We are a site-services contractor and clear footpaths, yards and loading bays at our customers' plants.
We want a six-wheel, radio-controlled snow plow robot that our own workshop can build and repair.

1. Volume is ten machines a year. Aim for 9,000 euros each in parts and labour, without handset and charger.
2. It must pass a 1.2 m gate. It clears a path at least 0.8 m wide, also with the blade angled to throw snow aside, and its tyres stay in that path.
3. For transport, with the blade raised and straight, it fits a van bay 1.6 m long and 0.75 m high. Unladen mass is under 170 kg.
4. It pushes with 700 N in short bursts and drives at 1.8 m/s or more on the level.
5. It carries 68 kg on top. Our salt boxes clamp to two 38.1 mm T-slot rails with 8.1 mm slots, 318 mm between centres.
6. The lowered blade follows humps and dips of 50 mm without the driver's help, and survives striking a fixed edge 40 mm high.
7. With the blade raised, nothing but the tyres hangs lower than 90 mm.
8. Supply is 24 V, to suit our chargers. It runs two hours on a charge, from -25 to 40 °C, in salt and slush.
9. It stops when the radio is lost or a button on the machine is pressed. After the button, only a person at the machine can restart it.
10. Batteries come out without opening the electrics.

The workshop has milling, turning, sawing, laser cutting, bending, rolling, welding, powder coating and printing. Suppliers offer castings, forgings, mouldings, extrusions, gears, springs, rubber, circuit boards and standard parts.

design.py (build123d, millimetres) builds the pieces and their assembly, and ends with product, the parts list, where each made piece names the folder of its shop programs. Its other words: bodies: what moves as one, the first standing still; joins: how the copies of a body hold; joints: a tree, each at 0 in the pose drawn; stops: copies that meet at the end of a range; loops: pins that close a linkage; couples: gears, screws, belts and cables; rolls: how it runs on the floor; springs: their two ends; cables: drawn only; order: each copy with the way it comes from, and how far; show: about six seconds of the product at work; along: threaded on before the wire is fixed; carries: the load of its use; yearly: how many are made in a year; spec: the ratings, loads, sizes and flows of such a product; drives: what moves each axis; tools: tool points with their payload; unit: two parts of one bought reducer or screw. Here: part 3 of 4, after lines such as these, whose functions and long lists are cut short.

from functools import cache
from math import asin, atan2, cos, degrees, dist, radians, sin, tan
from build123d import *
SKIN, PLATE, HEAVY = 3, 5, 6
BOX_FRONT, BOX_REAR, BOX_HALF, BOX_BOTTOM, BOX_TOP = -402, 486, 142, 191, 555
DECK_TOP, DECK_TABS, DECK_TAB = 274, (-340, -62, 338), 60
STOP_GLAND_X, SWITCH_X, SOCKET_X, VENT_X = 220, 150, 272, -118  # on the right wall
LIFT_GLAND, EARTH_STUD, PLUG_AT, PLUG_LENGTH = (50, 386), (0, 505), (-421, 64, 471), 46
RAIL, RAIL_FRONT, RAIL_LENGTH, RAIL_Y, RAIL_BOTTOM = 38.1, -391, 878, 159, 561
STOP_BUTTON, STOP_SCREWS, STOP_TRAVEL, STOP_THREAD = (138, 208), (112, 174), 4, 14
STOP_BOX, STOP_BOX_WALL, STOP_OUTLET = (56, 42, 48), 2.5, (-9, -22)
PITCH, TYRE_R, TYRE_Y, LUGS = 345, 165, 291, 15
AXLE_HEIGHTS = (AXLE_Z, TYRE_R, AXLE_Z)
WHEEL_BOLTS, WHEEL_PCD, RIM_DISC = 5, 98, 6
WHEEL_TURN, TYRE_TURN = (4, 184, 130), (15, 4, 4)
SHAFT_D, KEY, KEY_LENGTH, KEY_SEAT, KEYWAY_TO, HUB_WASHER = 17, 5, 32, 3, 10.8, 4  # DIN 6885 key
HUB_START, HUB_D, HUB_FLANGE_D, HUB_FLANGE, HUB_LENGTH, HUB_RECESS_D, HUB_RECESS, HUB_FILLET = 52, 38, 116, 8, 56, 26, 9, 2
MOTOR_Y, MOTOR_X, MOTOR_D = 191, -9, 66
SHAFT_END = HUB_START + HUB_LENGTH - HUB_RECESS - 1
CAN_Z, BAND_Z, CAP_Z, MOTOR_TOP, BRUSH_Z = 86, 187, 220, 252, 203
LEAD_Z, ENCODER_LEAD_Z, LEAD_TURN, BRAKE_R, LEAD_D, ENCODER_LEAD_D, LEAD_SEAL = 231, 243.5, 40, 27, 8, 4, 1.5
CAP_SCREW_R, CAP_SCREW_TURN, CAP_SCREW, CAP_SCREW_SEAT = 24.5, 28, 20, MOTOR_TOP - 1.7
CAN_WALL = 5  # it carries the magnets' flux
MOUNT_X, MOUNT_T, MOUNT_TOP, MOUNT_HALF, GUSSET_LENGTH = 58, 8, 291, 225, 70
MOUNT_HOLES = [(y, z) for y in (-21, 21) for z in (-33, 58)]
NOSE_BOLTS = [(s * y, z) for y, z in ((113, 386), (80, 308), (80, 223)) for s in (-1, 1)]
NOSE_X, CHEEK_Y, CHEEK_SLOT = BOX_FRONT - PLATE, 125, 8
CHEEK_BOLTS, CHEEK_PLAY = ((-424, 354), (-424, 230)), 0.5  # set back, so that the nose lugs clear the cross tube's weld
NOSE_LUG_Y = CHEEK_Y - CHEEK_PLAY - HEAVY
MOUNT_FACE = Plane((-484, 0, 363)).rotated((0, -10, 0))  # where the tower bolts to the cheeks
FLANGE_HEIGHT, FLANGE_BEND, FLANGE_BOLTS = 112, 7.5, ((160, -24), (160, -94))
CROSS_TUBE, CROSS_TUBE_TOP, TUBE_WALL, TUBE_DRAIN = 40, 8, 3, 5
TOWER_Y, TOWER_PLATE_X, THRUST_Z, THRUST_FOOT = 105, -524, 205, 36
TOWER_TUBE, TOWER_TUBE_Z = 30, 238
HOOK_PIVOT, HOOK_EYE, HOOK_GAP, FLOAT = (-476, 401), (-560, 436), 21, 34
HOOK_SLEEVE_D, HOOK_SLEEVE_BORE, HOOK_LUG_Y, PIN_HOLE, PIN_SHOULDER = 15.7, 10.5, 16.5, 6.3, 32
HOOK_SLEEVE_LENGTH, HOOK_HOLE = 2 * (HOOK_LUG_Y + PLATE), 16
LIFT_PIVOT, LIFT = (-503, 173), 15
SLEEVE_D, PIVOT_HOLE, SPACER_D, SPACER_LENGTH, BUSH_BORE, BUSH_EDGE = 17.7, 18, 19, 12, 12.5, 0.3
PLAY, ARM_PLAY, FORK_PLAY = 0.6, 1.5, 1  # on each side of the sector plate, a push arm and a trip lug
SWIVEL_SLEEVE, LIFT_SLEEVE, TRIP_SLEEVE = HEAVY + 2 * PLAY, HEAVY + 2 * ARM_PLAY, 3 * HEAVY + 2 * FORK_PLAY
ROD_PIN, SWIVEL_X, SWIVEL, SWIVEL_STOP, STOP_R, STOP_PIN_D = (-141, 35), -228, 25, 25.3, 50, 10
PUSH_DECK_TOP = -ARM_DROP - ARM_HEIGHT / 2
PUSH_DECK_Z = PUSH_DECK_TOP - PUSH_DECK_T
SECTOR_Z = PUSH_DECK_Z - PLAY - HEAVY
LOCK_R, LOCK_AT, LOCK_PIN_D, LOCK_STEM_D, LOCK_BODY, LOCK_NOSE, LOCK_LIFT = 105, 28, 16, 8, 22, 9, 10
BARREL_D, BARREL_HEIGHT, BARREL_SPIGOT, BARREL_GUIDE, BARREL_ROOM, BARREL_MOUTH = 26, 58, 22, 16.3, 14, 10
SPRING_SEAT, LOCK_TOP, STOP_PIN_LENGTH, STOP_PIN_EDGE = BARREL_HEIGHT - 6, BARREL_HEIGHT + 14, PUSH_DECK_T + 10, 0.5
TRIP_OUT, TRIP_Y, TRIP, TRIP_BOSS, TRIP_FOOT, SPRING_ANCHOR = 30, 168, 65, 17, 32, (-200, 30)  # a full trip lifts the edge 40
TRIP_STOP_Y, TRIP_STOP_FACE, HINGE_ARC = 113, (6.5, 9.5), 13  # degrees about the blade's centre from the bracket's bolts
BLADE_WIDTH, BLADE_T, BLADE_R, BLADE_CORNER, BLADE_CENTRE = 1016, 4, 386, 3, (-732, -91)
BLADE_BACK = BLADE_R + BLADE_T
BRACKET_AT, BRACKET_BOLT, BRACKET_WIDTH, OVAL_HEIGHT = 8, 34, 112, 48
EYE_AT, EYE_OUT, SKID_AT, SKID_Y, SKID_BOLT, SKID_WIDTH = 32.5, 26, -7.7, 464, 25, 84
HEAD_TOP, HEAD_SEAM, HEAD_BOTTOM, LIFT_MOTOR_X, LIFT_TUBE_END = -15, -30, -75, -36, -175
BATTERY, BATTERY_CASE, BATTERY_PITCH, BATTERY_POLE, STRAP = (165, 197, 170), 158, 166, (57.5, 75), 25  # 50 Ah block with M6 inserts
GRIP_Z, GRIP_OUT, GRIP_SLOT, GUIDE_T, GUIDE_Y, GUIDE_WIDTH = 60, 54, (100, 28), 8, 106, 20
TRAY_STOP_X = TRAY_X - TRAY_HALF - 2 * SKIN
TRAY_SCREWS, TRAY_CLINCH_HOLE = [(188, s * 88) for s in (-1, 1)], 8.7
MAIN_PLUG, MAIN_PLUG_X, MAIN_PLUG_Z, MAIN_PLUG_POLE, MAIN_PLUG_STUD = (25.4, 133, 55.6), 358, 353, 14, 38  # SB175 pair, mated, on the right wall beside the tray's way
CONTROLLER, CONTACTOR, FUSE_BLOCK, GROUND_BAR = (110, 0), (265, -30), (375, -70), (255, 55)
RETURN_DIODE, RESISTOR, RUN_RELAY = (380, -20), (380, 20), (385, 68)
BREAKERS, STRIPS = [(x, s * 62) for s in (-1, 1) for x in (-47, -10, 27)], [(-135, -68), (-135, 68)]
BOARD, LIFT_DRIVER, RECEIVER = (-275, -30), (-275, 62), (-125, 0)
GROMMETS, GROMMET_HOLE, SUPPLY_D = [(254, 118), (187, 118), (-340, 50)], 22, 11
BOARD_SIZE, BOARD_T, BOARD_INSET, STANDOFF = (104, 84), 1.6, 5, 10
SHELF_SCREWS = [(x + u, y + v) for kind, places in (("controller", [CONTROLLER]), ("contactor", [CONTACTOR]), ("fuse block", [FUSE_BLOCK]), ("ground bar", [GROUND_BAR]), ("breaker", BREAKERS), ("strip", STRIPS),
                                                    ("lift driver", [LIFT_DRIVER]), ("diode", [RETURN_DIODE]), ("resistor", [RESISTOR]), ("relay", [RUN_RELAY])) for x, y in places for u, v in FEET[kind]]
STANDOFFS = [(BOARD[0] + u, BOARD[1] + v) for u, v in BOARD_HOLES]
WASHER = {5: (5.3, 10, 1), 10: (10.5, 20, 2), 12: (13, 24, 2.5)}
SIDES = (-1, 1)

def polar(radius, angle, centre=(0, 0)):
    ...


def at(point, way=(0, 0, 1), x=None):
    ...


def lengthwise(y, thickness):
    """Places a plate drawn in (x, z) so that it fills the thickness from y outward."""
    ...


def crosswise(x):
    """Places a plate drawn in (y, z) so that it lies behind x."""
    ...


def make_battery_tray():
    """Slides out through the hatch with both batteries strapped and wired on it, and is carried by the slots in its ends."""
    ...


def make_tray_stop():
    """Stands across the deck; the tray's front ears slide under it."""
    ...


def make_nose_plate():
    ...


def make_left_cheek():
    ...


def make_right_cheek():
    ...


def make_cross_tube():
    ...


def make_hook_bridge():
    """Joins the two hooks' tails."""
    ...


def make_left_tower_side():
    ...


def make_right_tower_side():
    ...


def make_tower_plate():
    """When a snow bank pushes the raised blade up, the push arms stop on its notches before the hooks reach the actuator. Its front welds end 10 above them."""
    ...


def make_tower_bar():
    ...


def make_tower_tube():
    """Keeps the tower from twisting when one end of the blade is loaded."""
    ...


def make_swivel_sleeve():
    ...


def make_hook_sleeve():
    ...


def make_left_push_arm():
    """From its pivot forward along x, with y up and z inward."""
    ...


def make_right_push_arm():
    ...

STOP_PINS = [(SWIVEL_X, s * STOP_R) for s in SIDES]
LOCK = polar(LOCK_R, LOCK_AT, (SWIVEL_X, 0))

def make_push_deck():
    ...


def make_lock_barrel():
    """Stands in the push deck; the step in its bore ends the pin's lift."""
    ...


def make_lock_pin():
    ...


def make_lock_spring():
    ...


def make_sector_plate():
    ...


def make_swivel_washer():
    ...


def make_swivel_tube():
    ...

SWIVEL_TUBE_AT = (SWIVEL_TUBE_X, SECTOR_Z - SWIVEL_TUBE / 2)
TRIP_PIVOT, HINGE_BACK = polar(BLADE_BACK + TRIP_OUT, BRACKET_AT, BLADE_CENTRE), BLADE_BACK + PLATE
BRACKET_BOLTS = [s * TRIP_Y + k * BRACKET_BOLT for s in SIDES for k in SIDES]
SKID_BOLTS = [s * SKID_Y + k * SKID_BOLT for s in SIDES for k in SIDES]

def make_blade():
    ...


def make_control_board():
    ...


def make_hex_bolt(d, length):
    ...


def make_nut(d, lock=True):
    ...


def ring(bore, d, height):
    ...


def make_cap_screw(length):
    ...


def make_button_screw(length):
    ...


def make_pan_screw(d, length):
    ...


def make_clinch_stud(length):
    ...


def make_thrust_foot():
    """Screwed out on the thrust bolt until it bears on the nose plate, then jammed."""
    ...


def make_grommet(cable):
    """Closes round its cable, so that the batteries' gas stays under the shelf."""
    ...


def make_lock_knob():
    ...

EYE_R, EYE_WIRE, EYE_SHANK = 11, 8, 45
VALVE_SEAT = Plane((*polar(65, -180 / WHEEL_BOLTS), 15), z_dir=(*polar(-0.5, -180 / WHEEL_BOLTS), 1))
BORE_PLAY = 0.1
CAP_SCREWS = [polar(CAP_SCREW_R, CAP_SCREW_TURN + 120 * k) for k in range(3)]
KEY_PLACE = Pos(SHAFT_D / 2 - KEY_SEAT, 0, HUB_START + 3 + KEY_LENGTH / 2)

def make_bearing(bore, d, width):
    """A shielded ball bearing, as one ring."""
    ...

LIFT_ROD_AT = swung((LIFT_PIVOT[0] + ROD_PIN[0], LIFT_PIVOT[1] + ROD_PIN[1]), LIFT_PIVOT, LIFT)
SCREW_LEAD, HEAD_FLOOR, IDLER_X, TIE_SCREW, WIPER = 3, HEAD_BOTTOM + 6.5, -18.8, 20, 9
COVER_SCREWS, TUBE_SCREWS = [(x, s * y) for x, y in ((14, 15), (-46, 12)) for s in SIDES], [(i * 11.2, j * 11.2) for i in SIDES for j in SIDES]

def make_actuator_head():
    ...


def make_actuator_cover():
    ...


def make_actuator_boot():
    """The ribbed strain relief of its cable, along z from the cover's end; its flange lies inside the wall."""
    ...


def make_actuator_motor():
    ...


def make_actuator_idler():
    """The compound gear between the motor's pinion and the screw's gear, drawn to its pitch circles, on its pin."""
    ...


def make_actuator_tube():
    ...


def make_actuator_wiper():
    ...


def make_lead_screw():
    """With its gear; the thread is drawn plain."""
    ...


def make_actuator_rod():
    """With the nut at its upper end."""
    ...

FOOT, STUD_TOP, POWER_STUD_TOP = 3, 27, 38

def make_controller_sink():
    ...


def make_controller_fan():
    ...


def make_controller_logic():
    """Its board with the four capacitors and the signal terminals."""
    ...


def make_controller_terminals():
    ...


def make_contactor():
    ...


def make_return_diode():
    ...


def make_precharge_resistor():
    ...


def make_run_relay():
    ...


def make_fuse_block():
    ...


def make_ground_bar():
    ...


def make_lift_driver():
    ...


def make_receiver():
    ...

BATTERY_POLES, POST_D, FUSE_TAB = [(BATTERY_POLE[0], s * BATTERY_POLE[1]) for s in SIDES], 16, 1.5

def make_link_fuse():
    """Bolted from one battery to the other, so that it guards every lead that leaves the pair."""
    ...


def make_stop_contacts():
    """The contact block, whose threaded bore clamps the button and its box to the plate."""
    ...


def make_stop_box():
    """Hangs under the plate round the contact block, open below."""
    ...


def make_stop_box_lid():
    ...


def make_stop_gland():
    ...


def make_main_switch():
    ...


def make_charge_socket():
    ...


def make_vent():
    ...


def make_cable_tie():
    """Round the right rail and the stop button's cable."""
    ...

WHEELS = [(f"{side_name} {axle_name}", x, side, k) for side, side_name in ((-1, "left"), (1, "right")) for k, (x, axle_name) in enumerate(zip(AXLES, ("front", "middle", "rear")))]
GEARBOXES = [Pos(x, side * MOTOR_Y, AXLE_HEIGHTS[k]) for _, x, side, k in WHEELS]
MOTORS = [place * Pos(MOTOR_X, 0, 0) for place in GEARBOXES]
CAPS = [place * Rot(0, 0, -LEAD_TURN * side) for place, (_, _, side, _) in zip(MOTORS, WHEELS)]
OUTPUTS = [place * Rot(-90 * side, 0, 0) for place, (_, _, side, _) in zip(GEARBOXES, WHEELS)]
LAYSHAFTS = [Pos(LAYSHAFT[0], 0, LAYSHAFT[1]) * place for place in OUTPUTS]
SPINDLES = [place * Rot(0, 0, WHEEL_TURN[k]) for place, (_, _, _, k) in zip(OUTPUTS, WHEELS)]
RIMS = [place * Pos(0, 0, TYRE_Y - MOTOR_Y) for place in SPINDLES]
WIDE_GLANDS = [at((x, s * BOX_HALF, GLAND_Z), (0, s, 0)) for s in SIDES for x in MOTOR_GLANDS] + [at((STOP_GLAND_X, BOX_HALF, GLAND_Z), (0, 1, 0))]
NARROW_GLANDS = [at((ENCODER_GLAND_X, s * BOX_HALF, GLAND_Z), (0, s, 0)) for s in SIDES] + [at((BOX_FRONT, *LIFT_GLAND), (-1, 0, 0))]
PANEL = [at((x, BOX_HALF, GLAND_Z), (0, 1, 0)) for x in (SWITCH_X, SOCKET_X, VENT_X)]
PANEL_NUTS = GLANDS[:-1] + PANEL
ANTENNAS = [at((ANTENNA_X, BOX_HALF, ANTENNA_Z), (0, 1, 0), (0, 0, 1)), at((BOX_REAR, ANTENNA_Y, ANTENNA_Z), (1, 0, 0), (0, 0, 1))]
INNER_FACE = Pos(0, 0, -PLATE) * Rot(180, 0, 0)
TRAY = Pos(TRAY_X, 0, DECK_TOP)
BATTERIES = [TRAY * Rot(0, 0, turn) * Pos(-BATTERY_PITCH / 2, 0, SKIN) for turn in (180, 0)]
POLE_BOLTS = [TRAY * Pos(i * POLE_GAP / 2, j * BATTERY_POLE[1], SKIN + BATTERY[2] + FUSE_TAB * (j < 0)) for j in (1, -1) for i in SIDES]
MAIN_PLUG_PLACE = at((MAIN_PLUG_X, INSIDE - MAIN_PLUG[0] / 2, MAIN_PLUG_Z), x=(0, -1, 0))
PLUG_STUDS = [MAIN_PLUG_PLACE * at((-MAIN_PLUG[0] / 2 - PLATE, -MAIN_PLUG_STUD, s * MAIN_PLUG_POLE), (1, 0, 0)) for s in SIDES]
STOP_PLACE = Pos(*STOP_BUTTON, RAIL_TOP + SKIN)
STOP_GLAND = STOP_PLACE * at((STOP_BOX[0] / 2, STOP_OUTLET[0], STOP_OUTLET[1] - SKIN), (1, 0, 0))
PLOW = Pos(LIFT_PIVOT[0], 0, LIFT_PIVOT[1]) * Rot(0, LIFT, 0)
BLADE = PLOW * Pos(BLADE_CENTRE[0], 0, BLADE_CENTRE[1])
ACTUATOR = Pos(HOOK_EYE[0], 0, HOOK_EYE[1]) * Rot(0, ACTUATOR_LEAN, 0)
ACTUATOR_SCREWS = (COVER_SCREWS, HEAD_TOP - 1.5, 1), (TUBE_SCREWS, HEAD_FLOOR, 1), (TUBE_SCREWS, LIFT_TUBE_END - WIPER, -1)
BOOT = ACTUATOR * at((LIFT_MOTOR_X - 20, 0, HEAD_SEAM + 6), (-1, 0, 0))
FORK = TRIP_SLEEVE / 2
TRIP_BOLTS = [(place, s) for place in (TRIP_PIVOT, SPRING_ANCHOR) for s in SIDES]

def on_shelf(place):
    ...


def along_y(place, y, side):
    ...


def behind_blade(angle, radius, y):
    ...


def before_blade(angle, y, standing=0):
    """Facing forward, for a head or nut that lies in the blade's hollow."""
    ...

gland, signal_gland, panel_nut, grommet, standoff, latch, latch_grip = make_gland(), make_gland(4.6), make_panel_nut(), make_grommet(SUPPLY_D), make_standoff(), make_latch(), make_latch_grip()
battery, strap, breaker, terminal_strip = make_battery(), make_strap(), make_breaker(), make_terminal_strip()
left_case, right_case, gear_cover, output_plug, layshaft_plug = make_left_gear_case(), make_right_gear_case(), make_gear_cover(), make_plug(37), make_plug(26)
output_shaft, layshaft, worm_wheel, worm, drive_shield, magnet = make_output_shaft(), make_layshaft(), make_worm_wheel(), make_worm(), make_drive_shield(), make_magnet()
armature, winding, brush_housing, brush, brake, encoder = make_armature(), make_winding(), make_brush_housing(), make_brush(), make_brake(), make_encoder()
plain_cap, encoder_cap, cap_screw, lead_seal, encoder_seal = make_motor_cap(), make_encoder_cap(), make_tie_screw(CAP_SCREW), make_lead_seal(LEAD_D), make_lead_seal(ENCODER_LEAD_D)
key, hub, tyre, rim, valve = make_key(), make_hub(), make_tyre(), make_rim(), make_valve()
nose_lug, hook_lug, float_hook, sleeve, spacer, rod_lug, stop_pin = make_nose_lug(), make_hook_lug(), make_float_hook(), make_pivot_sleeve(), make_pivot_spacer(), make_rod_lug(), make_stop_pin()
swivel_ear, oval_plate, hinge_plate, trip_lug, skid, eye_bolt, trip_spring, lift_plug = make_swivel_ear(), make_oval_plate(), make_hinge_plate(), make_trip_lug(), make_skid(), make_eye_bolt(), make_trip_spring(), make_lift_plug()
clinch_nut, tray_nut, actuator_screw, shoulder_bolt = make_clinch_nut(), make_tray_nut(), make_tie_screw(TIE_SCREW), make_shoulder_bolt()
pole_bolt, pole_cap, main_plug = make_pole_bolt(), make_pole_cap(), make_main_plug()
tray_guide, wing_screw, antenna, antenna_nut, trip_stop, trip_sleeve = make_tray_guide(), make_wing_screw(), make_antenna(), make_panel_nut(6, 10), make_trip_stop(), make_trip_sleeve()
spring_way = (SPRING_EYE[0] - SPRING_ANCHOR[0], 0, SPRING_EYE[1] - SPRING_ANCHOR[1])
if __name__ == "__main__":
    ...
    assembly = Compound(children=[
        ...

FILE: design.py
        STOP_PLACE * make_stop_contacts(),  # Stop button contacts-1
        STOP_PLACE * Pos(0, 0, -SKIN) * make_stop_box(),  # Stop box-1
        STOP_PLACE * Pos(0, 0, -SKIN - STOP_BOX[2]) * make_stop_box_lid(),  # Stop box lid-1
        STOP_GLAND * make_stop_gland(),  # Stop box gland-1
        at((STOP_GLAND_X, RAIL_Y, RAIL_BOTTOM + RAIL / 2), (1, 0, 0)) * make_cable_tie(),  # Cable tie-1
        *[place * gland for place in WIDE_GLANDS],  # Gland
        *[place * signal_gland for place in NARROW_GLANDS],  # Signal gland
        *[place * INNER_FACE * panel_nut for place in PANEL_NUTS],  # Panel nut
        PANEL[0] * make_main_switch(),  # Main switch-1
        PANEL[1] * make_charge_socket(),  # Charge socket-1
        PANEL[2] * make_vent(),  # Vent-1
        *[place * antenna for place in ANTENNAS],  # Antenna
        *[place * INNER_FACE * antenna_nut for place in ANTENNAS],  # Antenna nut
        at((BOX_FRONT, *EARTH_STUD), (-1, 0, 0)) * ring(6.2, 10, 1),  # Earth seal-1
        at((BOX_FRONT - 1, *EARTH_STUD), (-1, 0, 0)) * make_hex_bolt(6, 16),  # Earth bolt-1
        at((BOX_FRONT + PLATE, *EARTH_STUD), (1, 0, 0)) * make_nut(6),  # Earth nut-1
        TRAY * make_battery_tray(),  # Battery tray-1
        *[at((0, 0, DECK_TOP + GUIDE_T * (s < 0)), (0, 0, s)) * tray_guide for s in SIDES],  # Tray guide
        Pos(0, 0, DECK_TOP) * crosswise(TRAY_STOP_X - PLATE) * make_tray_stop(),  # Tray stop-1
        *[TRAY * at((*place, -PLATE), (0, 0, -1)) * tray_nut for place in TRAY_SCREWS],  # Tray nut
        *[TRAY * Pos(*place, SKIN) * wing_screw for place in TRAY_SCREWS],  # Tray screw
        *[place * battery for place in BATTERIES],  # Battery
        *[place * strap for place in BATTERIES],  # Battery strap
        TRAY * Pos(0, -BATTERY_POLE[1], SKIN + BATTERY[2]) * make_link_fuse(),  # Link fuse-1
        *[place * pole_bolt for place in POLE_BOLTS],  # Pole bolt
        *[place * pole_cap for place in POLE_BOLTS],  # Pole cap
        *[place * make_clinch_stud(38) for place in PLUG_STUDS],  # Plug stud
        *[place * Pos(0, 0, PLATE + MAIN_PLUG[0]) * make_nut(4) for place in PLUG_STUDS],  # Plug nut
        MAIN_PLUG_PLACE * main_plug,  # Battery socket-1
        MAIN_PLUG_PLACE * Rot(0, 0, 180) * main_plug,  # Battery plug-1
        *[on_shelf(place) * grommet for place in GROMMETS[:2]],  # Grommet
        on_shelf(GROMMETS[2]) * make_grommet(4),  # Lift grommet-1
        on_shelf(CONTROLLER) * make_controller_sink(),  # Drive controller-1
        on_shelf(CONTROLLER) * make_controller_logic(),  # Controller logic-1
        on_shelf(CONTROLLER) * make_controller_terminals(),  # Controller terminals-1
        on_shelf(CONTROLLER) * Pos(6, 0, 36) * make_controller_fan(),  # Controller fan-1
        on_shelf(CONTACTOR) * make_contactor(),  # Contactor-1
        on_shelf(RETURN_DIODE) * make_return_diode(),  # Return diode-1
        on_shelf(RESISTOR) * make_precharge_resistor(),  # Precharge resistor-1
        on_shelf(RUN_RELAY) * make_run_relay(),  # Run relay-1
        on_shelf(FUSE_BLOCK) * make_fuse_block(),  # Fuse block-1
        on_shelf(GROUND_BAR) * make_ground_bar(),  # Ground bar-1
        *[on_shelf(place) * breaker for place in BREAKERS],  # Breaker
        *[on_shelf(place) * terminal_strip for place in STRIPS],  # Terminal strip
        on_shelf(LIFT_DRIVER) * make_lift_driver(),  # Lift driver-1
        on_shelf(RECEIVER) * make_receiver(),  # Receiver-1
        *[on_shelf(place) * Pos(0, 0, FOOT) * make_pan_screw(4, 8) for place in SHELF_SCREWS],  # Shelf screw, thread lock
        *[on_shelf(place) * standoff for place in STANDOFFS],  # Standoff
        on_shelf(BOARD) * Pos(0, 0, STANDOFF) * make_control_board(),  # Control board-1
        *[on_shelf(place) * Pos(0, 0, STANDOFF + BOARD_T) * make_pan_screw(3, 6) for place in STANDOFFS],  # Board screw, thread lock
        *[place * left_case for place in GEARBOXES[:3]],  # Left gear case
        *[place * right_case for place in GEARBOXES[3:]],  # Right gear case
        *[place * gear_cover for place in GEARBOXES],  # Gear cover
        *[place * Pos(0, 0, -42.5) * output_plug for place in OUTPUTS],  # Output plug
        *[place * Pos(0, 0, -41.5) * layshaft_plug for place in LAYSHAFTS],  # Layshaft plug
        *[place * Pos(0, 0, 40) * ring(20 + BORE_PLAY, 37, 7) for place in OUTPUTS],  # Shaft seal
        *[place * Pos(0, 0, z) * make_bearing(20, 37, 9) for place in OUTPUTS for z in (-39.1, 30.1)],  # Output bearing
        *[place * Pos(0, 0, z) * make_bearing(10, 26, 8) for place in LAYSHAFTS for z in (-38.1, 30.1)],  # Layshaft bearing
        *[place * Pos(0, 0, 16) * make_bearing(6, 19, 5.9) for place in MOTORS],  # Worm bearing
        *[place * Pos(0, 0, z) * make_bearing(8, 22, 7) for place in MOTORS for z in (64.1, CAN_Z + 0.9, 212.1)],  # Motor bearing
        *[place * output_shaft for place in SPINDLES],  # Output shaft
        *[place * layshaft for place in LAYSHAFTS],  # Layshaft
        *[place * worm_wheel for place in LAYSHAFTS],  # Worm wheel
        *[place * worm for place in MOTORS],  # Worm
        *[place * Pos(0, 0, 72) * ring(8, 18, 13) for place in MOTORS],  # Coupling
        *[place * drive_shield for place in MOTORS],  # Drive shield
        *[place * Pos(0, 0, CAN_Z) * ring(MOTOR_D - 2 * CAN_WALL, MOTOR_D, BAND_Z - CAN_Z) for place in MOTORS],  # Motor can
        *[place * Rot(0, 0, turn) * magnet for place in MOTORS for turn in (-70, 110)],  # Magnet
        *[place * armature for place in MOTORS],  # Armature
        *[place * winding for place in MOTORS],  # Winding
        *[place * brush_housing for place in MOTORS],  # Brush housing
        *[place * at((0, 0, BRUSH_Z), (0, s, 0), (s, 0, 0)) * brush for place in MOTORS for s in SIDES],  # Brush
        *[place * Pos(0, 0, CAP_Z + 0.5) * ring(8, 43, 5) for place in MOTORS],  # Brake disc
        *[place * brake for place in CAPS],  # Brake
        *[place * Pos(0, 0, CAP_Z + 20) * encoder for place in CAPS[1::3]],  # Encoder
        *[place * plain_cap for place, (*_, k) in zip(CAPS, WHEELS) if k != 1],  # Motor cap
        *[place * encoder_cap for place in CAPS[1::3]],  # Encoder cap
        *[place * Pos(*screw, CAP_SCREW_SEAT) * cap_screw for place in CAPS for screw in CAP_SCREWS],  # Cap screw
        *[place * at((0, 0, LEAD_Z), (1, 0, 0)) * lead_seal for place in CAPS],  # Lead seal
        *[place * at((0, 0, ENCODER_LEAD_Z), (1, 0, 0)) * encoder_seal for place in CAPS[1::3]],  # Encoder seal
        *[place * at((MOUNT_X + MOUNT_T, y, z), (1, 0, 0)) * make_cap_screw(20) for place in GEARBOXES for y, z in MOUNT_HOLES],  # Gearbox screw, thread lock
        *[place * KEY_PLACE * key for place in SPINDLES],  # Key
        *[place * Pos(0, 0, HUB_START) * hub for place in SPINDLES],  # Hub
        *[place * Pos(0, 0, HUB_START + HUB_LENGTH - HUB_RECESS) * ring(8.4, 23, HUB_WASHER) for place in SPINDLES],  # Hub washer
        *[place * Pos(0, 0, HUB_START + HUB_LENGTH - HUB_RECESS + HUB_WASHER) * make_button_screw(20) for place in SPINDLES],  # Hub screw, thread lock
        *[at((x, s * TYRE_Y, AXLE_HEIGHTS[k]), (0, -1, 0)) * Rot(0, 0, TYRE_TURN[k]) * tyre for _, x, s, k in WHEELS],  # Tyre
        *[place * rim for place in RIMS],  # Rim
        *[place * VALVE_SEAT.location * valve for place in RIMS],  # Valve
        *[place * Pos(*polar(WHEEL_PCD / 2, k * 360 / WHEEL_BOLTS), RIM_DISC / 2) * make_hex_bolt(8, 16) for place in RIMS for k in range(WHEEL_BOLTS)],  # Wheel bolt, thread lock
        crosswise(NOSE_X) * make_nose_plate(),  # Nose plate-1
        *[lengthwise(s * NOSE_LUG_Y, HEAVY) * nose_lug for s in SIDES],  # Nose lug
        *[at((NOSE_X, y, z), (-1, 0, 0)) * make_button_screw(16) for y, z in NOSE_BOLTS],  # Nose screw, thread lock
        *[at((BOX_FRONT + PLATE, y, z), (1, 0, 0)) * clinch_nut for y, z in NOSE_BOLTS],  # Clinch nut
        Pos() * make_left_cheek(),  # Left cheek-1
        Pos() * make_right_cheek(),  # Right cheek-1
        MOUNT_FACE.location * at((CROSS_TUBE / 2, 0, CROSS_TUBE_TOP - CROSS_TUBE / 2), (0, 1, 0)) * make_cross_tube(),  # Cross tube-1
        *[lengthwise(s * HOOK_LUG_Y, PLATE) * hook_lug for s in SIDES],  # Hook lug
        *[along_y(place, s * NOSE_LUG_Y, -s) * make_hex_bolt(10, 30) for s in SIDES for place in CHEEK_BOLTS],  # Cheek bolt
        *[along_y(place, s * (CHEEK_Y + PLATE), s) * make_nut(10) for s in SIDES for place in CHEEK_BOLTS],  # Cheek nut
        Pos() * make_left_tower_side(),  # Left tower side-1
        Pos() * make_right_tower_side(),  # Right tower side-1
        crosswise(TOWER_PLATE_X) * make_tower_plate(),  # Tower plate-1
        crosswise(TOWER_PLATE_X - HEAVY) * make_tower_bar(),  # Tower bar-1
        along_y((TOWER_PLATE_X + PLATE + TOWER_TUBE / 2, TOWER_TUBE_Z), 0, 1) * make_tower_tube(),  # Tower tube-1
        *[MOUNT_FACE.location * at((-PLATE, s * y, z), (-1, 0, 0)) * make_hex_bolt(10, 25) for s in SIDES for y, z in FLANGE_BOLTS],  # Tower bolt
        *[MOUNT_FACE.location * at((PLATE, s * y, z), (1, 0, 0)) * make_nut(10) for s in SIDES for y, z in FLANGE_BOLTS],  # Tower nut
        at((TOWER_PLATE_X - HEAVY, 0, THRUST_Z), (-1, 0, 0)) * make_hex_bolt(12, 110),  # Thrust bolt-1
        at((TOWER_PLATE_X + PLATE, 0, THRUST_Z), (1, 0, 0)) * make_nut(12),  # Thrust nut-1
        at((NOSE_X - THRUST_FOOT, 0, THRUST_Z), (-1, 0, 0)) * make_nut(12, False),  # Thrust jam nut-1
        at((NOSE_X, 0, THRUST_Z), (-1, 0, 0)) * make_thrust_foot(),  # Thrust foot-1
        *[lengthwise(s * HOOK_GAP / 2, PLATE) * float_hook for s in SIDES],  # Float hook
        MOUNT_FACE.location * at((-8, 0, -14), (-1, 0, 0), (0, 0, 1)) * make_hook_bridge(),  # Hook bridge-1
        along_y(HOOK_PIVOT, -HOOK_SLEEVE_LENGTH / 2, 1) * make_hook_sleeve(),  # Hook sleeve-1
        *[along_y(HOOK_PIVOT, s * HOOK_SLEEVE_LENGTH / 2, s) * ring(*WASHER[10]) for s in SIDES],  # Hook washer
        along_y(HOOK_PIVOT, -HOOK_SLEEVE_LENGTH / 2 - WASHER[10][2], -1) * make_hex_bolt(10, 60),  # Hook bolt-1
        along_y(HOOK_PIVOT, HOOK_SLEEVE_LENGTH / 2 + WASHER[10][2], 1) * make_nut(10),  # Hook nut-1
        ACTUATOR * make_actuator_head(),  # Actuator head-1
        ACTUATOR * make_actuator_cover(),  # Actuator cover-1
        BOOT * make_actuator_boot(),  # Actuator boot-1
        ACTUATOR * Pos(LIFT_MOTOR_X, 0, 0) * make_actuator_motor(),  # Actuator motor-1
        ACTUATOR * Pos(IDLER_X, 0, 0) * make_actuator_idler(),  # Actuator idler-1
        ACTUATOR * make_actuator_tube(),  # Actuator tube-1
        ACTUATOR * make_actuator_wiper(),  # Actuator wiper-1
        ACTUATOR * Pos(0, 0, HEAD_BOTTOM - 1.9) * make_bearing(8, 22, 6.8),  # Thrust bearing-1
        *[ACTUATOR * at((*place, z), (0, 0, way)) * actuator_screw for places, z, way in ACTUATOR_SCREWS for place in places],  # Actuator screw
        ACTUATOR * make_lead_screw(),  # Lead screw-1
        ACTUATOR * make_actuator_rod(),  # Actuator rod-1
        *[along_y(place, -PIN_SHOULDER / 2, -1) * shoulder_bolt for place in (HOOK_EYE, LIFT_ROD_AT)],  # Actuator bolt
        *[along_y(place, PIN_SHOULDER / 2, 1) * ring(*WASHER[5]) for place in (HOOK_EYE, LIFT_ROD_AT)],  # Actuator washer
        *[along_y(place, PIN_SHOULDER / 2 + WASHER[5][2], 1) * make_nut(5) for place in (HOOK_EYE, LIFT_ROD_AT)],  # Actuator nut
        Pos(*PLUG_AT) * lift_plug,  # Lift plug black-1
        Pos(*PLUG_AT) * Pos(-8, 0, 0) * lift_plug,  # Lift plug red-1
        PLOW * at((0, ARM_PLAY - TOWER_Y, 0), (0, 1, 0), (-1, 0, 0)) * make_left_push_arm(),  # Left push arm-1
        PLOW * at((0, TOWER_Y - ARM_PLAY, 0), (0, -1, 0), (-1, 0, 0)) * make_right_push_arm(),  # Right push arm-1
        PLOW * Pos(0, 0, PUSH_DECK_Z) * make_push_deck(),  # Push deck-1
        *[PLOW * lengthwise(s * HOOK_GAP / 2, PLATE) * rod_lug for s in SIDES],  # Rod lug
        *[PLOW * Pos(*place, SECTOR_Z) * stop_pin for place in STOP_PINS],  # Stop pin
        PLOW * Pos(*LOCK, PUSH_DECK_Z) * make_lock_barrel(),  # Lock barrel-1
        PLOW * Pos(*LOCK, PUSH_DECK_Z) * make_lock_pin(),  # Lock pin-1
        PLOW * Pos(*LOCK, PUSH_DECK_Z + LOCK_BODY) * make_lock_spring(),  # Lock spring-1
        PLOW * Pos(*LOCK, PUSH_DECK_Z + BARREL_HEIGHT) * make_lock_knob(),  # Lock knob-1
        *[along_y(LIFT_PIVOT, s * TOWER_Y, -s) * sleeve for s in SIDES],  # Pivot sleeve
        PLOW * at((SWIVEL_X, 0, PUSH_DECK_Z), (0, 0, -1)) * make_swivel_sleeve(),  # Swivel sleeve-1
        *[PLOW * along_y(place, s * (TRIP_Y - FORK), s) * trip_sleeve for place, s in TRIP_BOLTS],  # Trip sleeve
        *[along_y(LIFT_PIVOT, s * (TOWER_Y - LIFT_SLEEVE), -s) * ring(*WASHER[12]) for s in SIDES],  # Lift washer
        *[along_y(LIFT_PIVOT, s * (TOWER_Y - LIFT_SLEEVE - WASHER[12][2]), -s) * make_hex_bolt(12, 45) for s in SIDES],  # Lift bolt
        *[along_y(LIFT_PIVOT, s * (TOWER_Y + PLATE), s) * spacer for s in SIDES],  # Pivot spacer
        *[along_y(LIFT_PIVOT, s * (TOWER_Y + PLATE + SPACER_LENGTH), s) * make_nut(12) for s in SIDES],  # Lift nut
        PLOW * Pos(SWIVEL_X, 0, SECTOR_Z) * make_sector_plate(),  # Sector plate-1
        PLOW * Pos(SWIVEL_X, 0, PUSH_DECK_Z - SWIVEL_SLEEVE - PLATE) * make_swivel_washer(),  # Swivel washer-1
        PLOW * Pos(SWIVEL_X, 0, PUSH_DECK_TOP) * make_hex_bolt(12, 40),  # Swivel bolt-1
        PLOW * at((SWIVEL_X, 0, PUSH_DECK_Z - SWIVEL_SLEEVE - PLATE), (0, 0, -1)) * make_nut(12),  # Swivel nut-1
        PLOW * along_y(SWIVEL_TUBE_AT, 0, 1) * make_swivel_tube(),  # Swivel tube-1
        *[PLOW * lengthwise(s * y, HEAVY) * swivel_ear for y in (TRIP_Y - FORK, TRIP_Y + FORK - HEAVY) for s in SIDES],  # Swivel ear
        *[PLOW * lengthwise(s * TRIP_STOP_Y, HEAVY) * trip_stop for s in SIDES],  # Trip stop
        *[PLOW * along_y(place, s * TRIP_Y + k * s * FORK, k * s) * ring(*WASHER[12]) for place, s in TRIP_BOLTS for k in (1, -1)],  # Trip washer
        *[PLOW * along_y(place, s * (TRIP_Y + FORK + WASHER[12][2]), s) * make_hex_bolt(12, 45) for place, s in TRIP_BOLTS],  # Trip bolt
        *[PLOW * along_y(place, s * (TRIP_Y - FORK - WASHER[12][2]), -s) * make_nut(12) for place, s in TRIP_BOLTS],  # Trip nut
        BLADE * make_blade(),  # Blade-1
        *[behind_blade(BRACKET_AT, BLADE_R - BLADE_T, s * TRIP_Y) * oval_plate for s in SIDES],  # Oval plate
        *[BLADE * Pos(0, s * TRIP_Y, 0) * hinge_plate for s in SIDES],  # Hinge plate
        *[PLOW * lengthwise(s * (TRIP_Y - HEAVY / 2), HEAVY) * trip_lug for s in SIDES],  # Trip lug
        *[behind_blade(BRACKET_AT, HINGE_BACK, y) * make_hex_bolt(10, 30) for y in BRACKET_BOLTS],  # Blade bolt
        *[before_blade(BRACKET_AT, y, BLADE_T) * make_nut(10) for y in BRACKET_BOLTS],  # Blade nut
        *[behind_blade(SKID_AT, BLADE_BACK, s * SKID_Y) * Rot(0, 0, -90) * skid for s in SIDES],  # Skid
        *[before_blade(SKID_AT, y) * make_hex_bolt(10, 25) for y in SKID_BOLTS],  # Skid bolt
        *[behind_blade(SKID_AT, BLADE_BACK + BLADE_T, y) * make_nut(10) for y in SKID_BOLTS],  # Skid nut

        *[behind_blade(EYE_AT, BLADE_BACK + EYE_OUT, s * TRIP_Y) * eye_bolt for s in SIDES],  # Eye bolt
        *[behind_blade(EYE_AT, BLADE_BACK, s * TRIP_Y) * make_nut(10, False) for s in SIDES],  # Eye jam nut
        *[before_blade(EYE_AT, s * TRIP_Y) * make_nut(10) for s in SIDES],  # Eye nut
        *[PLOW * at((SPRING_ANCHOR[0], s * TRIP_Y, SPRING_ANCHOR[1]), spring_way, (spring_way[2], 0, -spring_way[0])) * trip_spring for s in SIDES],  # Trip spring
    ])


# ---------------------------------------------------------------- product


def copies(name, count, first=1):
    return [f"{name}-{k}" for k in range(first, first + count)]


def of_wheel(i, *names):
    """The copies of these pieces at wheel i; a name with a count has so many at each wheel."""
    return [copy for name, count in (n if isinstance(n, tuple) else (n, 1) for n in names) for copy in copies(name, count, i * count + 1)]


def spot(place, *point):
    return [round(v, 2) for v in (place * Pos(*point)).position]


def heading(place, *way):
    return [round(v, 5) for v in (place * Pos(*way)).position - place.position]


def made(material, finish, *names):
    return {name: {"folder": name.lower().replace(" ", "_"), "material": material, "finish": finish} for name in names}


def bought(name, finish, material, grams, *threads):
    return {"bought": name, "finish": finish, "material": material, "grams": grams, **({"threads": list(threads)} if threads else {})}


def thread(male, d, pitch, start, end):
    return {"male": male, "d": d, "pitch": pitch, "from": list(start), "to": list(end)}


def put(names, way, travel=None):
    """A step: straight from that way, or along several moves from its place outward."""
    names = [names] if isinstance(names, str) else names
    return {"put": names, "from": list(way), "travel": travel} if travel else {"put": names, "path": [list(move) for move in way]}


ALLOY, STEEL, PLOW_STEEL, BLACK, TEXTURED, ZINC = "aluminium 5052-H32", "mild steel S235", "structural steel S355", "#14130f paint", "#262624 paint", "zinc steel"
CAST, PLASTIC, BRIGHT = "aluminium A380", "black plastic", "steel"
GEARMOTOR = "wheelchair gearmotor 24 V 250 W 127 rpm, brushed and suppressed, 32:1 worm and spur gearbox, 2 N m brake"
WHEEL = "tiller wheel 13 x 5.00-6, tubeless, 110 wide on its 3.25 inch rim"
LINEAR = "linear actuator 24 V 60 W 1780 N, 75 mm stroke, self-locking lead screw and limit switches"
DRIVE = "dual motor driver 24 V 2 x 60 A, 120 A peak, with heat sink and fan"
STOP = "emergency stop button 22 mm, 40 mm latching mushroom head"
LATCH, PLUG = "adjustable toggle latch 160 kg", "two-pole plug pair 15 A"
BATTERY_PLUG = "two-pole keyed battery connector pair 175 A, 280 A with 35 mm2 for a minute, SB175"
STOP_CASE = "sealed one-way enclosure for a 22 mm button, IP67, with gaskets and M12 gland for 3 to 6.5 mm"

pieces = {
    **made(ALLOY, "aluminium", "Left wall", "Right wall", "Front wall", "Rear wall", "Deck", "Shelf", "Top frame", "Motor plate", "Middle motor plate", "Motor gusset", "Rail bracket", "Door ear", "Lid", "Door", "Door handle",
           "Stop plate", "Battery tray", "Tray guide", "Tray stop"),
    **made("foam", "black rubber", "Lid gasket", "Door gasket"),
    **made("aluminium 6063-T6", "aluminium", "Rail"),
    **made("steel C45", "blackened steel", "Hub"),
    **made(PLOW_STEEL, TEXTURED, "Nose plate", "Nose lug", "Left cheek", "Right cheek", "Cross tube", "Hook lug", "Skid"),
    **made(PLOW_STEEL, BLACK, "Left tower side", "Right tower side", "Tower plate", "Tower bar", "Tower tube", "Float hook", "Hook bridge", "Left push arm", "Right push arm", "Push deck", "Rod lug", "Stop pin", "Lock barrel",
           "Sector plate", "Swivel tube", "Swivel ear", "Trip stop", "Oval plate", "Hinge plate", "Trip lug"),
    **made(PLOW_STEEL, "#24211a paint", "Blade"),
    **made(PLOW_STEEL, ZINC, "Swivel washer", "Pivot spacer"),
    **made("phosphor bronze", "bronze", "Pivot sleeve", "Swivel sleeve", "Trip sleeve", "Hook sleeve"),
    **made("stainless steel 304", "stainless steel", "Lock pin", "Lock spring"),
    **made("FR4", "green plastic", "Control board"),
    **{name: {"bought": size} for size, names in {
        "ISO7045 M4x8": ["Shelf screw, thread lock"], "ISO7045 M3x6": ["Board screw, thread lock"], "ISO4762 M8x20": ["Gearbox screw, thread lock"], "ISO7380 M8x20": ["Hub screw, thread lock"],
        "ISO4017 M6x16": ["Earth bolt"], "ISO4017 M8x16": ["Wheel bolt, thread lock"], "ISO4017 M10x25": ["Tower bolt", "Skid bolt"], "ISO4017 M10x30": ["Cheek bolt", "Blade bolt"],
        "ISO4017 M10x60": ["Hook bolt"], "ISO4017 M12x40": ["Swivel bolt"], "ISO4017 M12x45": ["Lift bolt", "Trip bolt"], "ISO7089 M10": ["Hook washer"],
        "STUD M4x12": ["Latch stud"], "STUD M4x38": ["Plug stud"], "CLINCH M6": ["Tray nut"], "ISO10511 M4": ["Latch nut", "Plug nut"], "ISO7040 M5": ["Actuator nut"], "ISO7089 M5": ["Actuator washer"],
        "ISO7040 M6": ["Earth nut"], "ISO7040 M10": ["Cheek nut", "Tower nut", "Hook nut", "Blade nut", "Skid nut", "Eye nut"],
        "ISO7040 M12": ["Lift nut", "Swivel nut", "Trip nut", "Thrust nut"], "ISO4032 M10": ["Eye jam nut"], "ISO4032 M12": ["Thrust jam nut"], "ISO7089 M12": ["Lift washer", "Trip washer"]}.items() for name in names},
    "Rail screw, thread lock": {"bought": "ISO7380 M8x14", "finish": "blackened steel"},
    "Nose screw, thread lock": {"bought": "ISO7380 M8x16", "finish": "blackened steel"},
    "Thrust bolt": {"bought": "ISO4017 M12x110", "finish": "blackened steel"},
    "Thrust foot": bought("coupling nut DIN 6334 M12 x 36", ZINC, STEEL, 50, thread(False, 12, 1.75, (0, 0, 0), (0, 0, THRUST_FOOT))),
    "Lid screw": bought("sealing pan head screw M4 x 12 with O-ring under the head", "stainless steel", "stainless steel 304", 2, thread(True, 4, 0.7, (0, 0, 0), (0, 0, -12))),
    "Tray screw": bought("wing screw DIN 316 M6 x 16", "stainless steel", "stainless steel 304", 12, thread(True, 6, 1, (0, 0, 0), (0, 0, -16))),
    "Lid spacer": bought("spacer 4.3 x 8 x 2", "aluminium", "aluminium 6061-T6", 0.2),
    "Earth seal": bought("bonded sealing washer M6", ZINC, STEEL, 0.4),
    "Actuator bolt": bought("hexagon head shoulder bolt 6 x 32, M5, class 10.9", ZINC, "alloy steel 42CrMo4", 11, thread(True, 5, 0.8, (0, 0, -PIN_SHOULDER), (0, 0, -PIN_SHOULDER - 9.5))),
    "Hub washer": bought("hardened washer DIN 6340, 8.4 x 23 x 4", "blackened steel", "steel C45", 11),
    "Key": bought("parallel key DIN 6885 A 5 x 5 x 32", BRIGHT, "steel C45", 6),
    "T-nut": bought("slide-in T-nut M8, 15 series", ZINC, STEEL, 10, thread(False, 8, 1.25, (0, 0, 0), (0, 0, 6.4))),
    "Clinch nut": bought("self-clinching nut M8 with knurled shank", "stainless steel", "stainless steel 304", 4, thread(False, 8, 1.25, (0, 0, -1.4), (0, 0, 5.5))),
    "Rail cap": bought("push-in end cap with barbed peg, 15 series", PLASTIC, "PA6", 7),
    "Door latch": bought(LATCH, ZINC, STEEL, 90),
    "Latch grip": bought(LATCH, "#d5202a plastic", "PVC", 3),
    "Stop button": bought(STOP, "#d5202a plastic", "PA6", 15),
    "Stop button collar": bought(STOP, "chrome", "zinc", 50, thread(True, 22, 1.5, (0, 0, 0), (0, 0, -STOP_THREAD))),
    "Stop button contacts": bought("switch contact block NC 24 V 10 A with M22 collar", PLASTIC, "PA6", 45, thread(False, 22, 1.5, (0, 0, -SKIN - STOP_BOX_WALL), (0, 0, -STOP_THREAD - 2))),
    "Stop box": bought(STOP_CASE, PLASTIC, "PC", 30),
    "Stop box lid": bought(STOP_CASE, PLASTIC, "PC", 14),
    "Stop box gland": bought(STOP_CASE, PLASTIC, "PA6", 4),
    "Cable tie": {**bought("cable tie 200 x 4.8", PLASTIC, "PA6", 2), "flexible": True},
    "Gland": bought("cable gland M20 x 1.5, IP68", PLASTIC, "PA6", 12, thread(True, 20, 1.5, (0, 0, 0), (0, 0, -12))),
    "Signal gland": bought("cable gland M20 x 1.5 with reducing seal insert for 2 to 6 mm, IP68", PLASTIC, "PA6", 14, thread(True, 20, 1.5, (0, 0, 0), (0, 0, -12))),
    "Panel nut": bought("lock nut M20 x 1.5", PLASTIC, "PA6", 2, thread(False, 20, 1.5, (0, 0, 0), (0, 0, 5))),
    "Main switch": bought("sealed key switch 24 V 10 A, M20, off, on and sprung start", PLASTIC, "PA6", 35, thread(True, 20, 1.5, (0, 0, 0), (0, 0, -13))),
    "Charge socket": bought("sealed charge socket 24 V 10 A, M20, IP67 with O-ring and cap", PLASTIC, "PA6", 25, thread(True, 20, 1.5, (0, 0, 0), (0, 0, -13))),
    "Vent": bought("membrane vent plug M20 x 1.5 with O-ring, IP68", PLASTIC, "PA6", 6, thread(True, 20, 1.5, (0, 0, 0), (0, 0, -12))),
    "Antenna": bought("right-angle stub antenna 2.4 GHz with sealed bulkhead socket", PLASTIC, "TPE", 10, thread(True, 6, 0.75, (0, 0, 0), (0, 0, -13))),
    "Antenna nut": bought("panel nut M6 x 0.75", "brass", "brass C360", 1, thread(False, 6, 0.75, (0, 0, 0), (0, 0, 2.5))),
    "Battery": bought("sealed lead-acid battery 12 V 50 Ah, deep cycle, 197 x 165 x 170", "dark grey plastic", "ABS", 14500, *(thread(False, 6, 1, (*place, BATTERY[2]), (*place, BATTERY[2] - 12)) for place in BATTERY_POLES)),
    "Link fuse": bought("bolt-down fuse 250 A, MEGA size", "#2f7a3a plastic", "copper", 14),
    "Pole bolt": bought("serrated flange bolt M6 x 10", ZINC, "bolt steel 23MnB4", 6, thread(True, 6, 1, (0, 0, 0), (0, 0, -10))),
    "Pole cap": bought("push-on insulating cap for an M6 head", "black rubber", "rubber EPDM", 3),
    "Battery socket": bought(BATTERY_PLUG, "#b3201c plastic", "PC", 170),
    "Battery plug": bought(BATTERY_PLUG, "#b3201c plastic", "PC", 170),
    "Battery strap": bought("webbing strap 25 mm with cam buckle", "#c8661e fabric", "fabric", 50),
    "Grommet": bought("sealing grommet for a 22 mm hole and 11 mm cable", "black rubber", "rubber EPDM", 4),
    "Lift grommet": bought("sealing grommet for a 22 mm hole and 4 mm cable", "black rubber", "rubber EPDM", 5),
    "Drive controller": bought(DRIVE, "aluminium", "aluminium 6063-T6", 260),
    "Controller logic": bought(DRIVE, "green plastic", "FR4", 60),
    "Controller terminals": bought(DRIVE, "brass", "brass C360", 70),
    "Controller fan": bought(DRIVE, PLASTIC, "PBT-GF30", 15),
    "Contactor": bought("sealed contactor 250 A, 24 V 0.4 A coil", "light grey plastic", "PBT-GF30", 560),
    "Return diode": bought("diode module 200 V 100 A on an insulated base", PLASTIC, "PBT-GF30", 80),
    "Precharge resistor": bought("aluminium-housed resistor 47 ohm 50 W", "brass", "aluminium 6063-T6", 35),
    "Run relay": bought("flange relay, 24 V coil with suppression diode, two NO contacts 16 A", PLASTIC, "PBT-GF30", 70),
    "Fuse block": bought("blade fuse block, 5 A, 10 A and 15 A", PLASTIC, "PBT-GF30", 60),
    "Ground bar": bought("insulated bus bar 250 A with four M8 studs", PLASTIC, "PBT-GF30", 210),
    "Breaker": bought("manual-reset circuit breaker 24 V 40 A", ZINC, STEEL, 35),
    "Terminal strip": bought("barrier terminal strip, 4 poles with M6 studs, 150 A", PLASTIC, "bakelite", 150),
    "Lift driver": bought("motor driver 24 V 10 A", "green plastic", "FR4", 30),
    "Receiver": bought("fail-safe radio receiver 2.4 GHz, 6 channels, two antennas, 5 V", PLASTIC, "ABS", 12),
    "Standoff": bought("hexagon standoff M3 x 10, male-female", "brass", "brass C360", 2, thread(True, 3, 0.5, (0, 0, 0), (0, 0, -PLATE)), thread(False, 3, 0.5, (0, 0, STANDOFF), (0, 0, STANDOFF - 7))),
    "Left gear case": bought(GEARMOTOR, "#5c5c5a paint", CAST, 520),
    "Right gear case": bought(GEARMOTOR, "#5c5c5a paint", CAST, 520),
    "Gear cover": bought(GEARMOTOR, "#5c5c5a paint", CAST, 150, *(thread(False, 8, 1.25, (MOUNT_X, y, z), (41, y, z)) for y, z in MOUNT_HOLES)),
    "Output plug": bought(GEARMOTOR, "black rubber", STEEL, 8),
    "Layshaft plug": bought(GEARMOTOR, "black rubber", STEEL, 4),
    "Shaft seal": bought(GEARMOTOR, "black rubber", "rubber NBR", 9),
    "Output bearing": bought(GEARMOTOR, BRIGHT, "bearing steel 100Cr6", 37),
    "Layshaft bearing": bought(GEARMOTOR, BRIGHT, "bearing steel 100Cr6", 19),
    "Worm bearing": bought(GEARMOTOR, BRIGHT, "bearing steel 100Cr6", 8),
    "Motor bearing": bought(GEARMOTOR, BRIGHT, "bearing steel 100Cr6", 12),
    "Output shaft": bought(GEARMOTOR, BRIGHT, "alloy steel 42CrMo4", 760, thread(False, 8, 1.25, (0, 0, SHAFT_END), (0, 0, SHAFT_END - 22))),
    "Layshaft": bought(GEARMOTOR, BRIGHT, "case-hardening steel 16MnCr5", 100),
    "Worm wheel": bought(GEARMOTOR, "bronze", "phosphor bronze", 140),
    "Worm": bought(GEARMOTOR, BRIGHT, "case-hardening steel 16MnCr5", 45),
    "Coupling": bought(GEARMOTOR, "black rubber", "rubber NBR", 4),
    "Drive shield": bought(GEARMOTOR, "#5c5c5a paint", CAST, 75),
    "Motor can": bought(GEARMOTOR, "#0e0e0e paint", STEEL, 760),
    "Magnet": bought(GEARMOTOR, "dark grey paint", "ferrite", 95),
    "Armature": bought(GEARMOTOR, BRIGHT, "electrical steel M400-50A", 610),
    "Winding": bought(GEARMOTOR, "copper", "copper", 380),
    "Brush housing": bought(GEARMOTOR, "aluminium", CAST, 130),
    "Brush": bought(GEARMOTOR, PLASTIC, "carbon", 6),
    "Brake disc": bought(GEARMOTOR, "brown plastic", "phenolic laminate", 15),
    "Brake": bought(GEARMOTOR, ZINC, STEEL, 220, *(thread(False, 3, 0.5, (*place, CAP_Z + 20), (*place, CAP_SCREW_SEAT - CAP_SCREW - 2)) for place in CAP_SCREWS)),
    "Encoder": bought("incremental encoder 5 V, 100 lines, 8 mm bore", PLASTIC, "PC", 10),
    "Motor cap": bought(GEARMOTOR, "#2c2b29 plastic", "PA6", 30),
    "Encoder cap": bought(GEARMOTOR, "#2c2b29 plastic", "PA6", 30),
    "Cap screw": bought(GEARMOTOR, "blackened steel", "stainless steel 304", 1, thread(True, 3, 0.5, (0, 0, 0), (0, 0, -CAP_SCREW))),
    "Lead seal": bought(GEARMOTOR, "black rubber", "rubber EPDM", 1),
    "Encoder seal": bought(GEARMOTOR, "black rubber", "rubber EPDM", 0.4),
    "Tyre": bought(WHEEL, "black rubber", "rubber NR", 1950),
    "Rim": bought(WHEEL, "#0e0e0e paint", STEEL, 1450),
    "Valve": bought(WHEEL, "black rubber", "rubber EPDM", 8),
    "Actuator head": bought(LINEAR, "aluminium", CAST, 120, *(thread(False, 3, 0.5, (*place, HEAD_SEAM), (*place, HEAD_SEAM - 10)) for place in COVER_SCREWS)),
    "Actuator screw": bought(LINEAR, "stainless steel", "stainless steel 304", 1, thread(True, 3, 0.5, (0, 0, 0), (0, 0, -TIE_SCREW))),
    "Actuator cover": bought(LINEAR, "aluminium", CAST, 70),
    "Actuator boot": bought(LINEAR, "#b9b8b4 rubber", "PVC", 1),
    "Actuator motor": bought(LINEAR, "#e4e5ea paint", STEEL, 380),
    "Actuator idler": bought(LINEAR, BRIGHT, "sintered steel", 25),
    "Actuator tube": bought(LINEAR, "aluminium", "aluminium 6063-T6", 110,
                            *(thread(False, 3, 0.5, (*place, z), (*place, z + depth)) for place in TUBE_SCREWS for z, depth in ((HEAD_BOTTOM, -TIE_SCREW), (LIFT_TUBE_END, TIE_SCREW)))),
    "Actuator wiper": bought(LINEAR, PLASTIC, "acetal (POM)", 8),
    "Thrust bearing": bought(LINEAR, BRIGHT, "bearing steel 100Cr6", 12),
    "Lead screw": bought(LINEAR, BRIGHT, "steel C45", 110),
    "Actuator rod": bought(LINEAR, "stainless steel", "stainless steel 304", 190),
    "Lift plug black": bought(PLUG, PLASTIC, "PC", 5),
    "Lift plug red": bought(PLUG, "#b3201c plastic", "PC", 5),
    "Lock knob": bought("mushroom knob 26 mm, M8 brass insert with locking patch", PLASTIC, "PA6", 12, thread(False, 8, 1.25, (0, 0, 0), (0, 0, 16))),
    "Eye bolt": bought("eye bolt M10 x 35, class 8.8", ZINC, "bolt steel 23MnB4", 50, thread(True, 10, 1.5, (0, 0, -EYE_R - 5), (0, 0, -EYE_SHANK - 5))),
    # 270 N as fitted and 690 N at full trip: 650 MPa in the coils and 860 MPa in the hooks; the blade trips at 420 N on its edge
    "Trip spring": bought("tension spring with coned ends, powder coated, wire 5, outside 44, 23 coils, free length 178, 4.7 N/mm, initial tension 120 N", BLACK, "spring steel", 500),
}
pieces["Lock pin"]["threads"] = [thread(True, LOCK_STEM_D, 1.25, (0, 0, LOCK_TOP), (0, 0, BARREL_HEIGHT))]


def gear_case(i):
    return f"{'Left' if i < 3 else 'Right'} gear case-{i % 3 + 1}"


def rotor(i):
    return of_wheel(i, "Worm", "Coupling", "Armature", "Winding", "Brake disc")


def gearmotor(i):
    return [gear_case(i), *rotor(i), *of_wheel(i, "Gear cover", "Output plug", "Layshaft plug", "Shaft seal", ("Output bearing", 2), ("Layshaft bearing", 2), "Worm bearing", ("Motor bearing", 3), "Output shaft",
                                               "Layshaft", "Worm wheel", "Drive shield", "Motor can", ("Magnet", 2), "Brush housing", ("Brush", 2), "Brake")]


def sealed_cap(i):
    side, k = divmod(i, 3)
    return [*([f"Encoder cap-{side + 1}", f"Encoder seal-{side + 1}"] if k == 1 else [f"Motor cap-{2 * side + k // 2 + 1}"]), *of_wheel(i, "Lead seal", ("Cap screw", 3))]


ACTUATOR_CASE = ["Actuator head-1", "Actuator cover-1", "Actuator boot-1", "Actuator motor-1", "Actuator idler-1", "Actuator tube-1", "Actuator wiper-1", "Thrust bearing-1", *copies("Actuator screw", 12)]
MOTOR_PLATES = ["Motor plate-1", "Middle motor plate-1", "Motor plate-2"]
PUSH_ARMS = ["Left push arm-1", "Right push arm-1"]
bodies = {
    "frame": ["Left wall-1"],
    **{f"{name} wheel": of_wheel(i, "Output shaft", "Key", "Hub", "Hub washer", "Hub screw, thread lock", "Tyre", "Rim", "Valve", ("Wheel bolt, thread lock", WHEEL_BOLTS)) for i, (name, *_) in enumerate(WHEELS)},
    **{f"{name} layshaft": of_wheel(i, "Layshaft", "Worm wheel") for i, (name, *_) in enumerate(WHEELS)},
    **{f"{name} rotor": rotor(i) for i, (name, *_) in enumerate(WHEELS)},
    "stop button": ["Stop button-1"],
    "hooks": [*copies("Float hook", 2), "Hook bridge-1", "Actuator bolt-1", "Actuator washer-1", "Actuator nut-1"],
    "actuator": ACTUATOR_CASE,
    "lead screw": ["Lead screw-1"],
    "rod": ["Actuator rod-1"],
    "push frame": [*PUSH_ARMS, "Push deck-1", *copies("Rod lug", 2), *copies("Stop pin", 2), "Lock barrel-1", "Lock spring-1", "Swivel sleeve-1", "Swivel washer-1", "Swivel bolt-1", "Swivel nut-1",
                   "Actuator bolt-2", "Actuator washer-2", "Actuator nut-2"],
    "lock pin": ["Lock pin-1", "Lock knob-1"],
    "swivel": ["Sector plate-1", "Swivel tube-1", *copies("Swivel ear", 4), *copies("Trip stop", 2), *copies("Trip bolt", 4), *copies("Trip nut", 4), *copies("Trip sleeve", 4),
               *copies("Trip washer", 8), *copies("Trip spring", 2)],
    "blade": ["Blade-1", *(copy for name, count in (("Oval plate", 2), ("Hinge plate", 2), ("Trip lug", 2), ("Blade bolt", 4), ("Blade nut", 4), ("Skid", 2), ("Skid bolt", 4), ("Skid nut", 4),
                                                    ("Eye bolt", 2), ("Eye jam nut", 2), ("Eye nut", 2)) for copy in copies(name, count))],
}

WALLS = ["Left wall-1", "Right wall-1"]
# The box is TIG welded, and the shelf all round, to shut the batteries' gas out of the electrics.
# The plow's weldments are MIG welded; lugs and ears are tacked with their sleeves, or the frame that fits them, bolted in place.
welds = [(wall, other) for wall in WALLS for other in ("Deck-1", "Shelf-1", "Front wall-1", "Rear wall-1", "Top frame-1", *MOTOR_PLATES)]
welds += [(floor, end) for floor in ("Top frame-1", "Shelf-1", "Deck-1") for end in ("Front wall-1", "Rear wall-1")] + [("Door-1", "Door handle-1")]
welds += [("Deck-1", other) for other in (*MOTOR_PLATES, *copies("Tray guide", 2), "Tray stop-1")]
welds += [(other, f"Motor gusset-{i + 1}") for i in range(12) for other in (WALLS[i // 3 % 2], MOTOR_PLATES[i % 3])] + [(WALLS[i // 3], f"Rail bracket-{i + 1}") for i in range(6)]
welds += [("Cross tube-1", "Left cheek-1"), ("Cross tube-1", "Right cheek-1"), ("Tower plate-1", "Left tower side-1"), ("Tower plate-1", "Right tower side-1"), ("Tower plate-1", "Tower bar-1"),
          ("Tower tube-1", "Left tower side-1"), ("Tower tube-1", "Right tower side-1"), ("Tower tube-1", "Tower plate-1"),
          ("Push deck-1", "Lock barrel-1"), ("Sector plate-1", "Swivel tube-1"), *(("Swivel tube-1", ear) for ear in copies("Swivel ear", 4) + copies("Trip stop", 2))]
welds += [pair for k in (1, 2) for pair in ((WALLS[k - 1], f"Door ear-{k}"), ("Nose plate-1", f"Nose lug-{k}"), ("Cross tube-1", f"Hook lug-{k}"), ("Hook bridge-1", f"Float hook-{k}"),
                                            ("Push deck-1", PUSH_ARMS[k - 1]), ("Push deck-1", f"Rod lug-{k}"), ("Push deck-1", f"Stop pin-{k}"), (f"Hinge plate-{k}", f"Trip lug-{k}"))]
joins = [[a, b, "weld"] for a, b in welds]
joins += [[f"Rail cap-{k + 1}", f"Rail-{k % 2 + 1}", "press"] for k in range(4)] + [[grommet, "Shelf-1", "snap"] for grommet in (*copies("Grommet", 2), "Lift grommet-1")]
joins += [[nut, "Front wall-1", "press"] for nut in copies("Clinch nut", 6)] + [[f"Battery strap-{k}", other, "tie"] for k in (1, 2) for other in (f"Battery-{k}", "Battery tray-1")]
joins += [[f"Latch stud-{k + 1}", WALLS[k // 2], "press"] for k in range(4)] + [[nut, "Deck-1", "press"] for nut in copies("Tray nut", 2)] + [[stud, WALLS[1], "press"] for stud in copies("Plug stud", 2)]
joins += [[f"Pole cap-{k}", f"Pole bolt-{k}", "press"] for k in range(1, 5)]
# Gaskets, receiver and encoders are stuck on by their adhesive backs.
joins += [["Door gasket-1", "Door-1", "glue"], ["Lid gasket-1", "Top frame-1", "glue"], ["Receiver-1", "Shelf-1", "glue"], ["Encoder-1", "Brake-2", "glue"], ["Encoder-2", "Brake-5", "glue"], ["Cable tie-1", "Rail-2", "tie"]]

ACROSS, PLOW_UP, PLOW_BACK, DOWN_ROD = [0, 1, 0], heading(PLOW, 0, 0, 1), heading(PLOW, 1, 0, 0), heading(ACTUATOR, 0, 0, -1)


def hinge(name, on, moves, place, axis, **more):
    return {"name": name, "type": "hinge", "on": on, "moves": moves, "at": list(place), "axis": axis, **more}
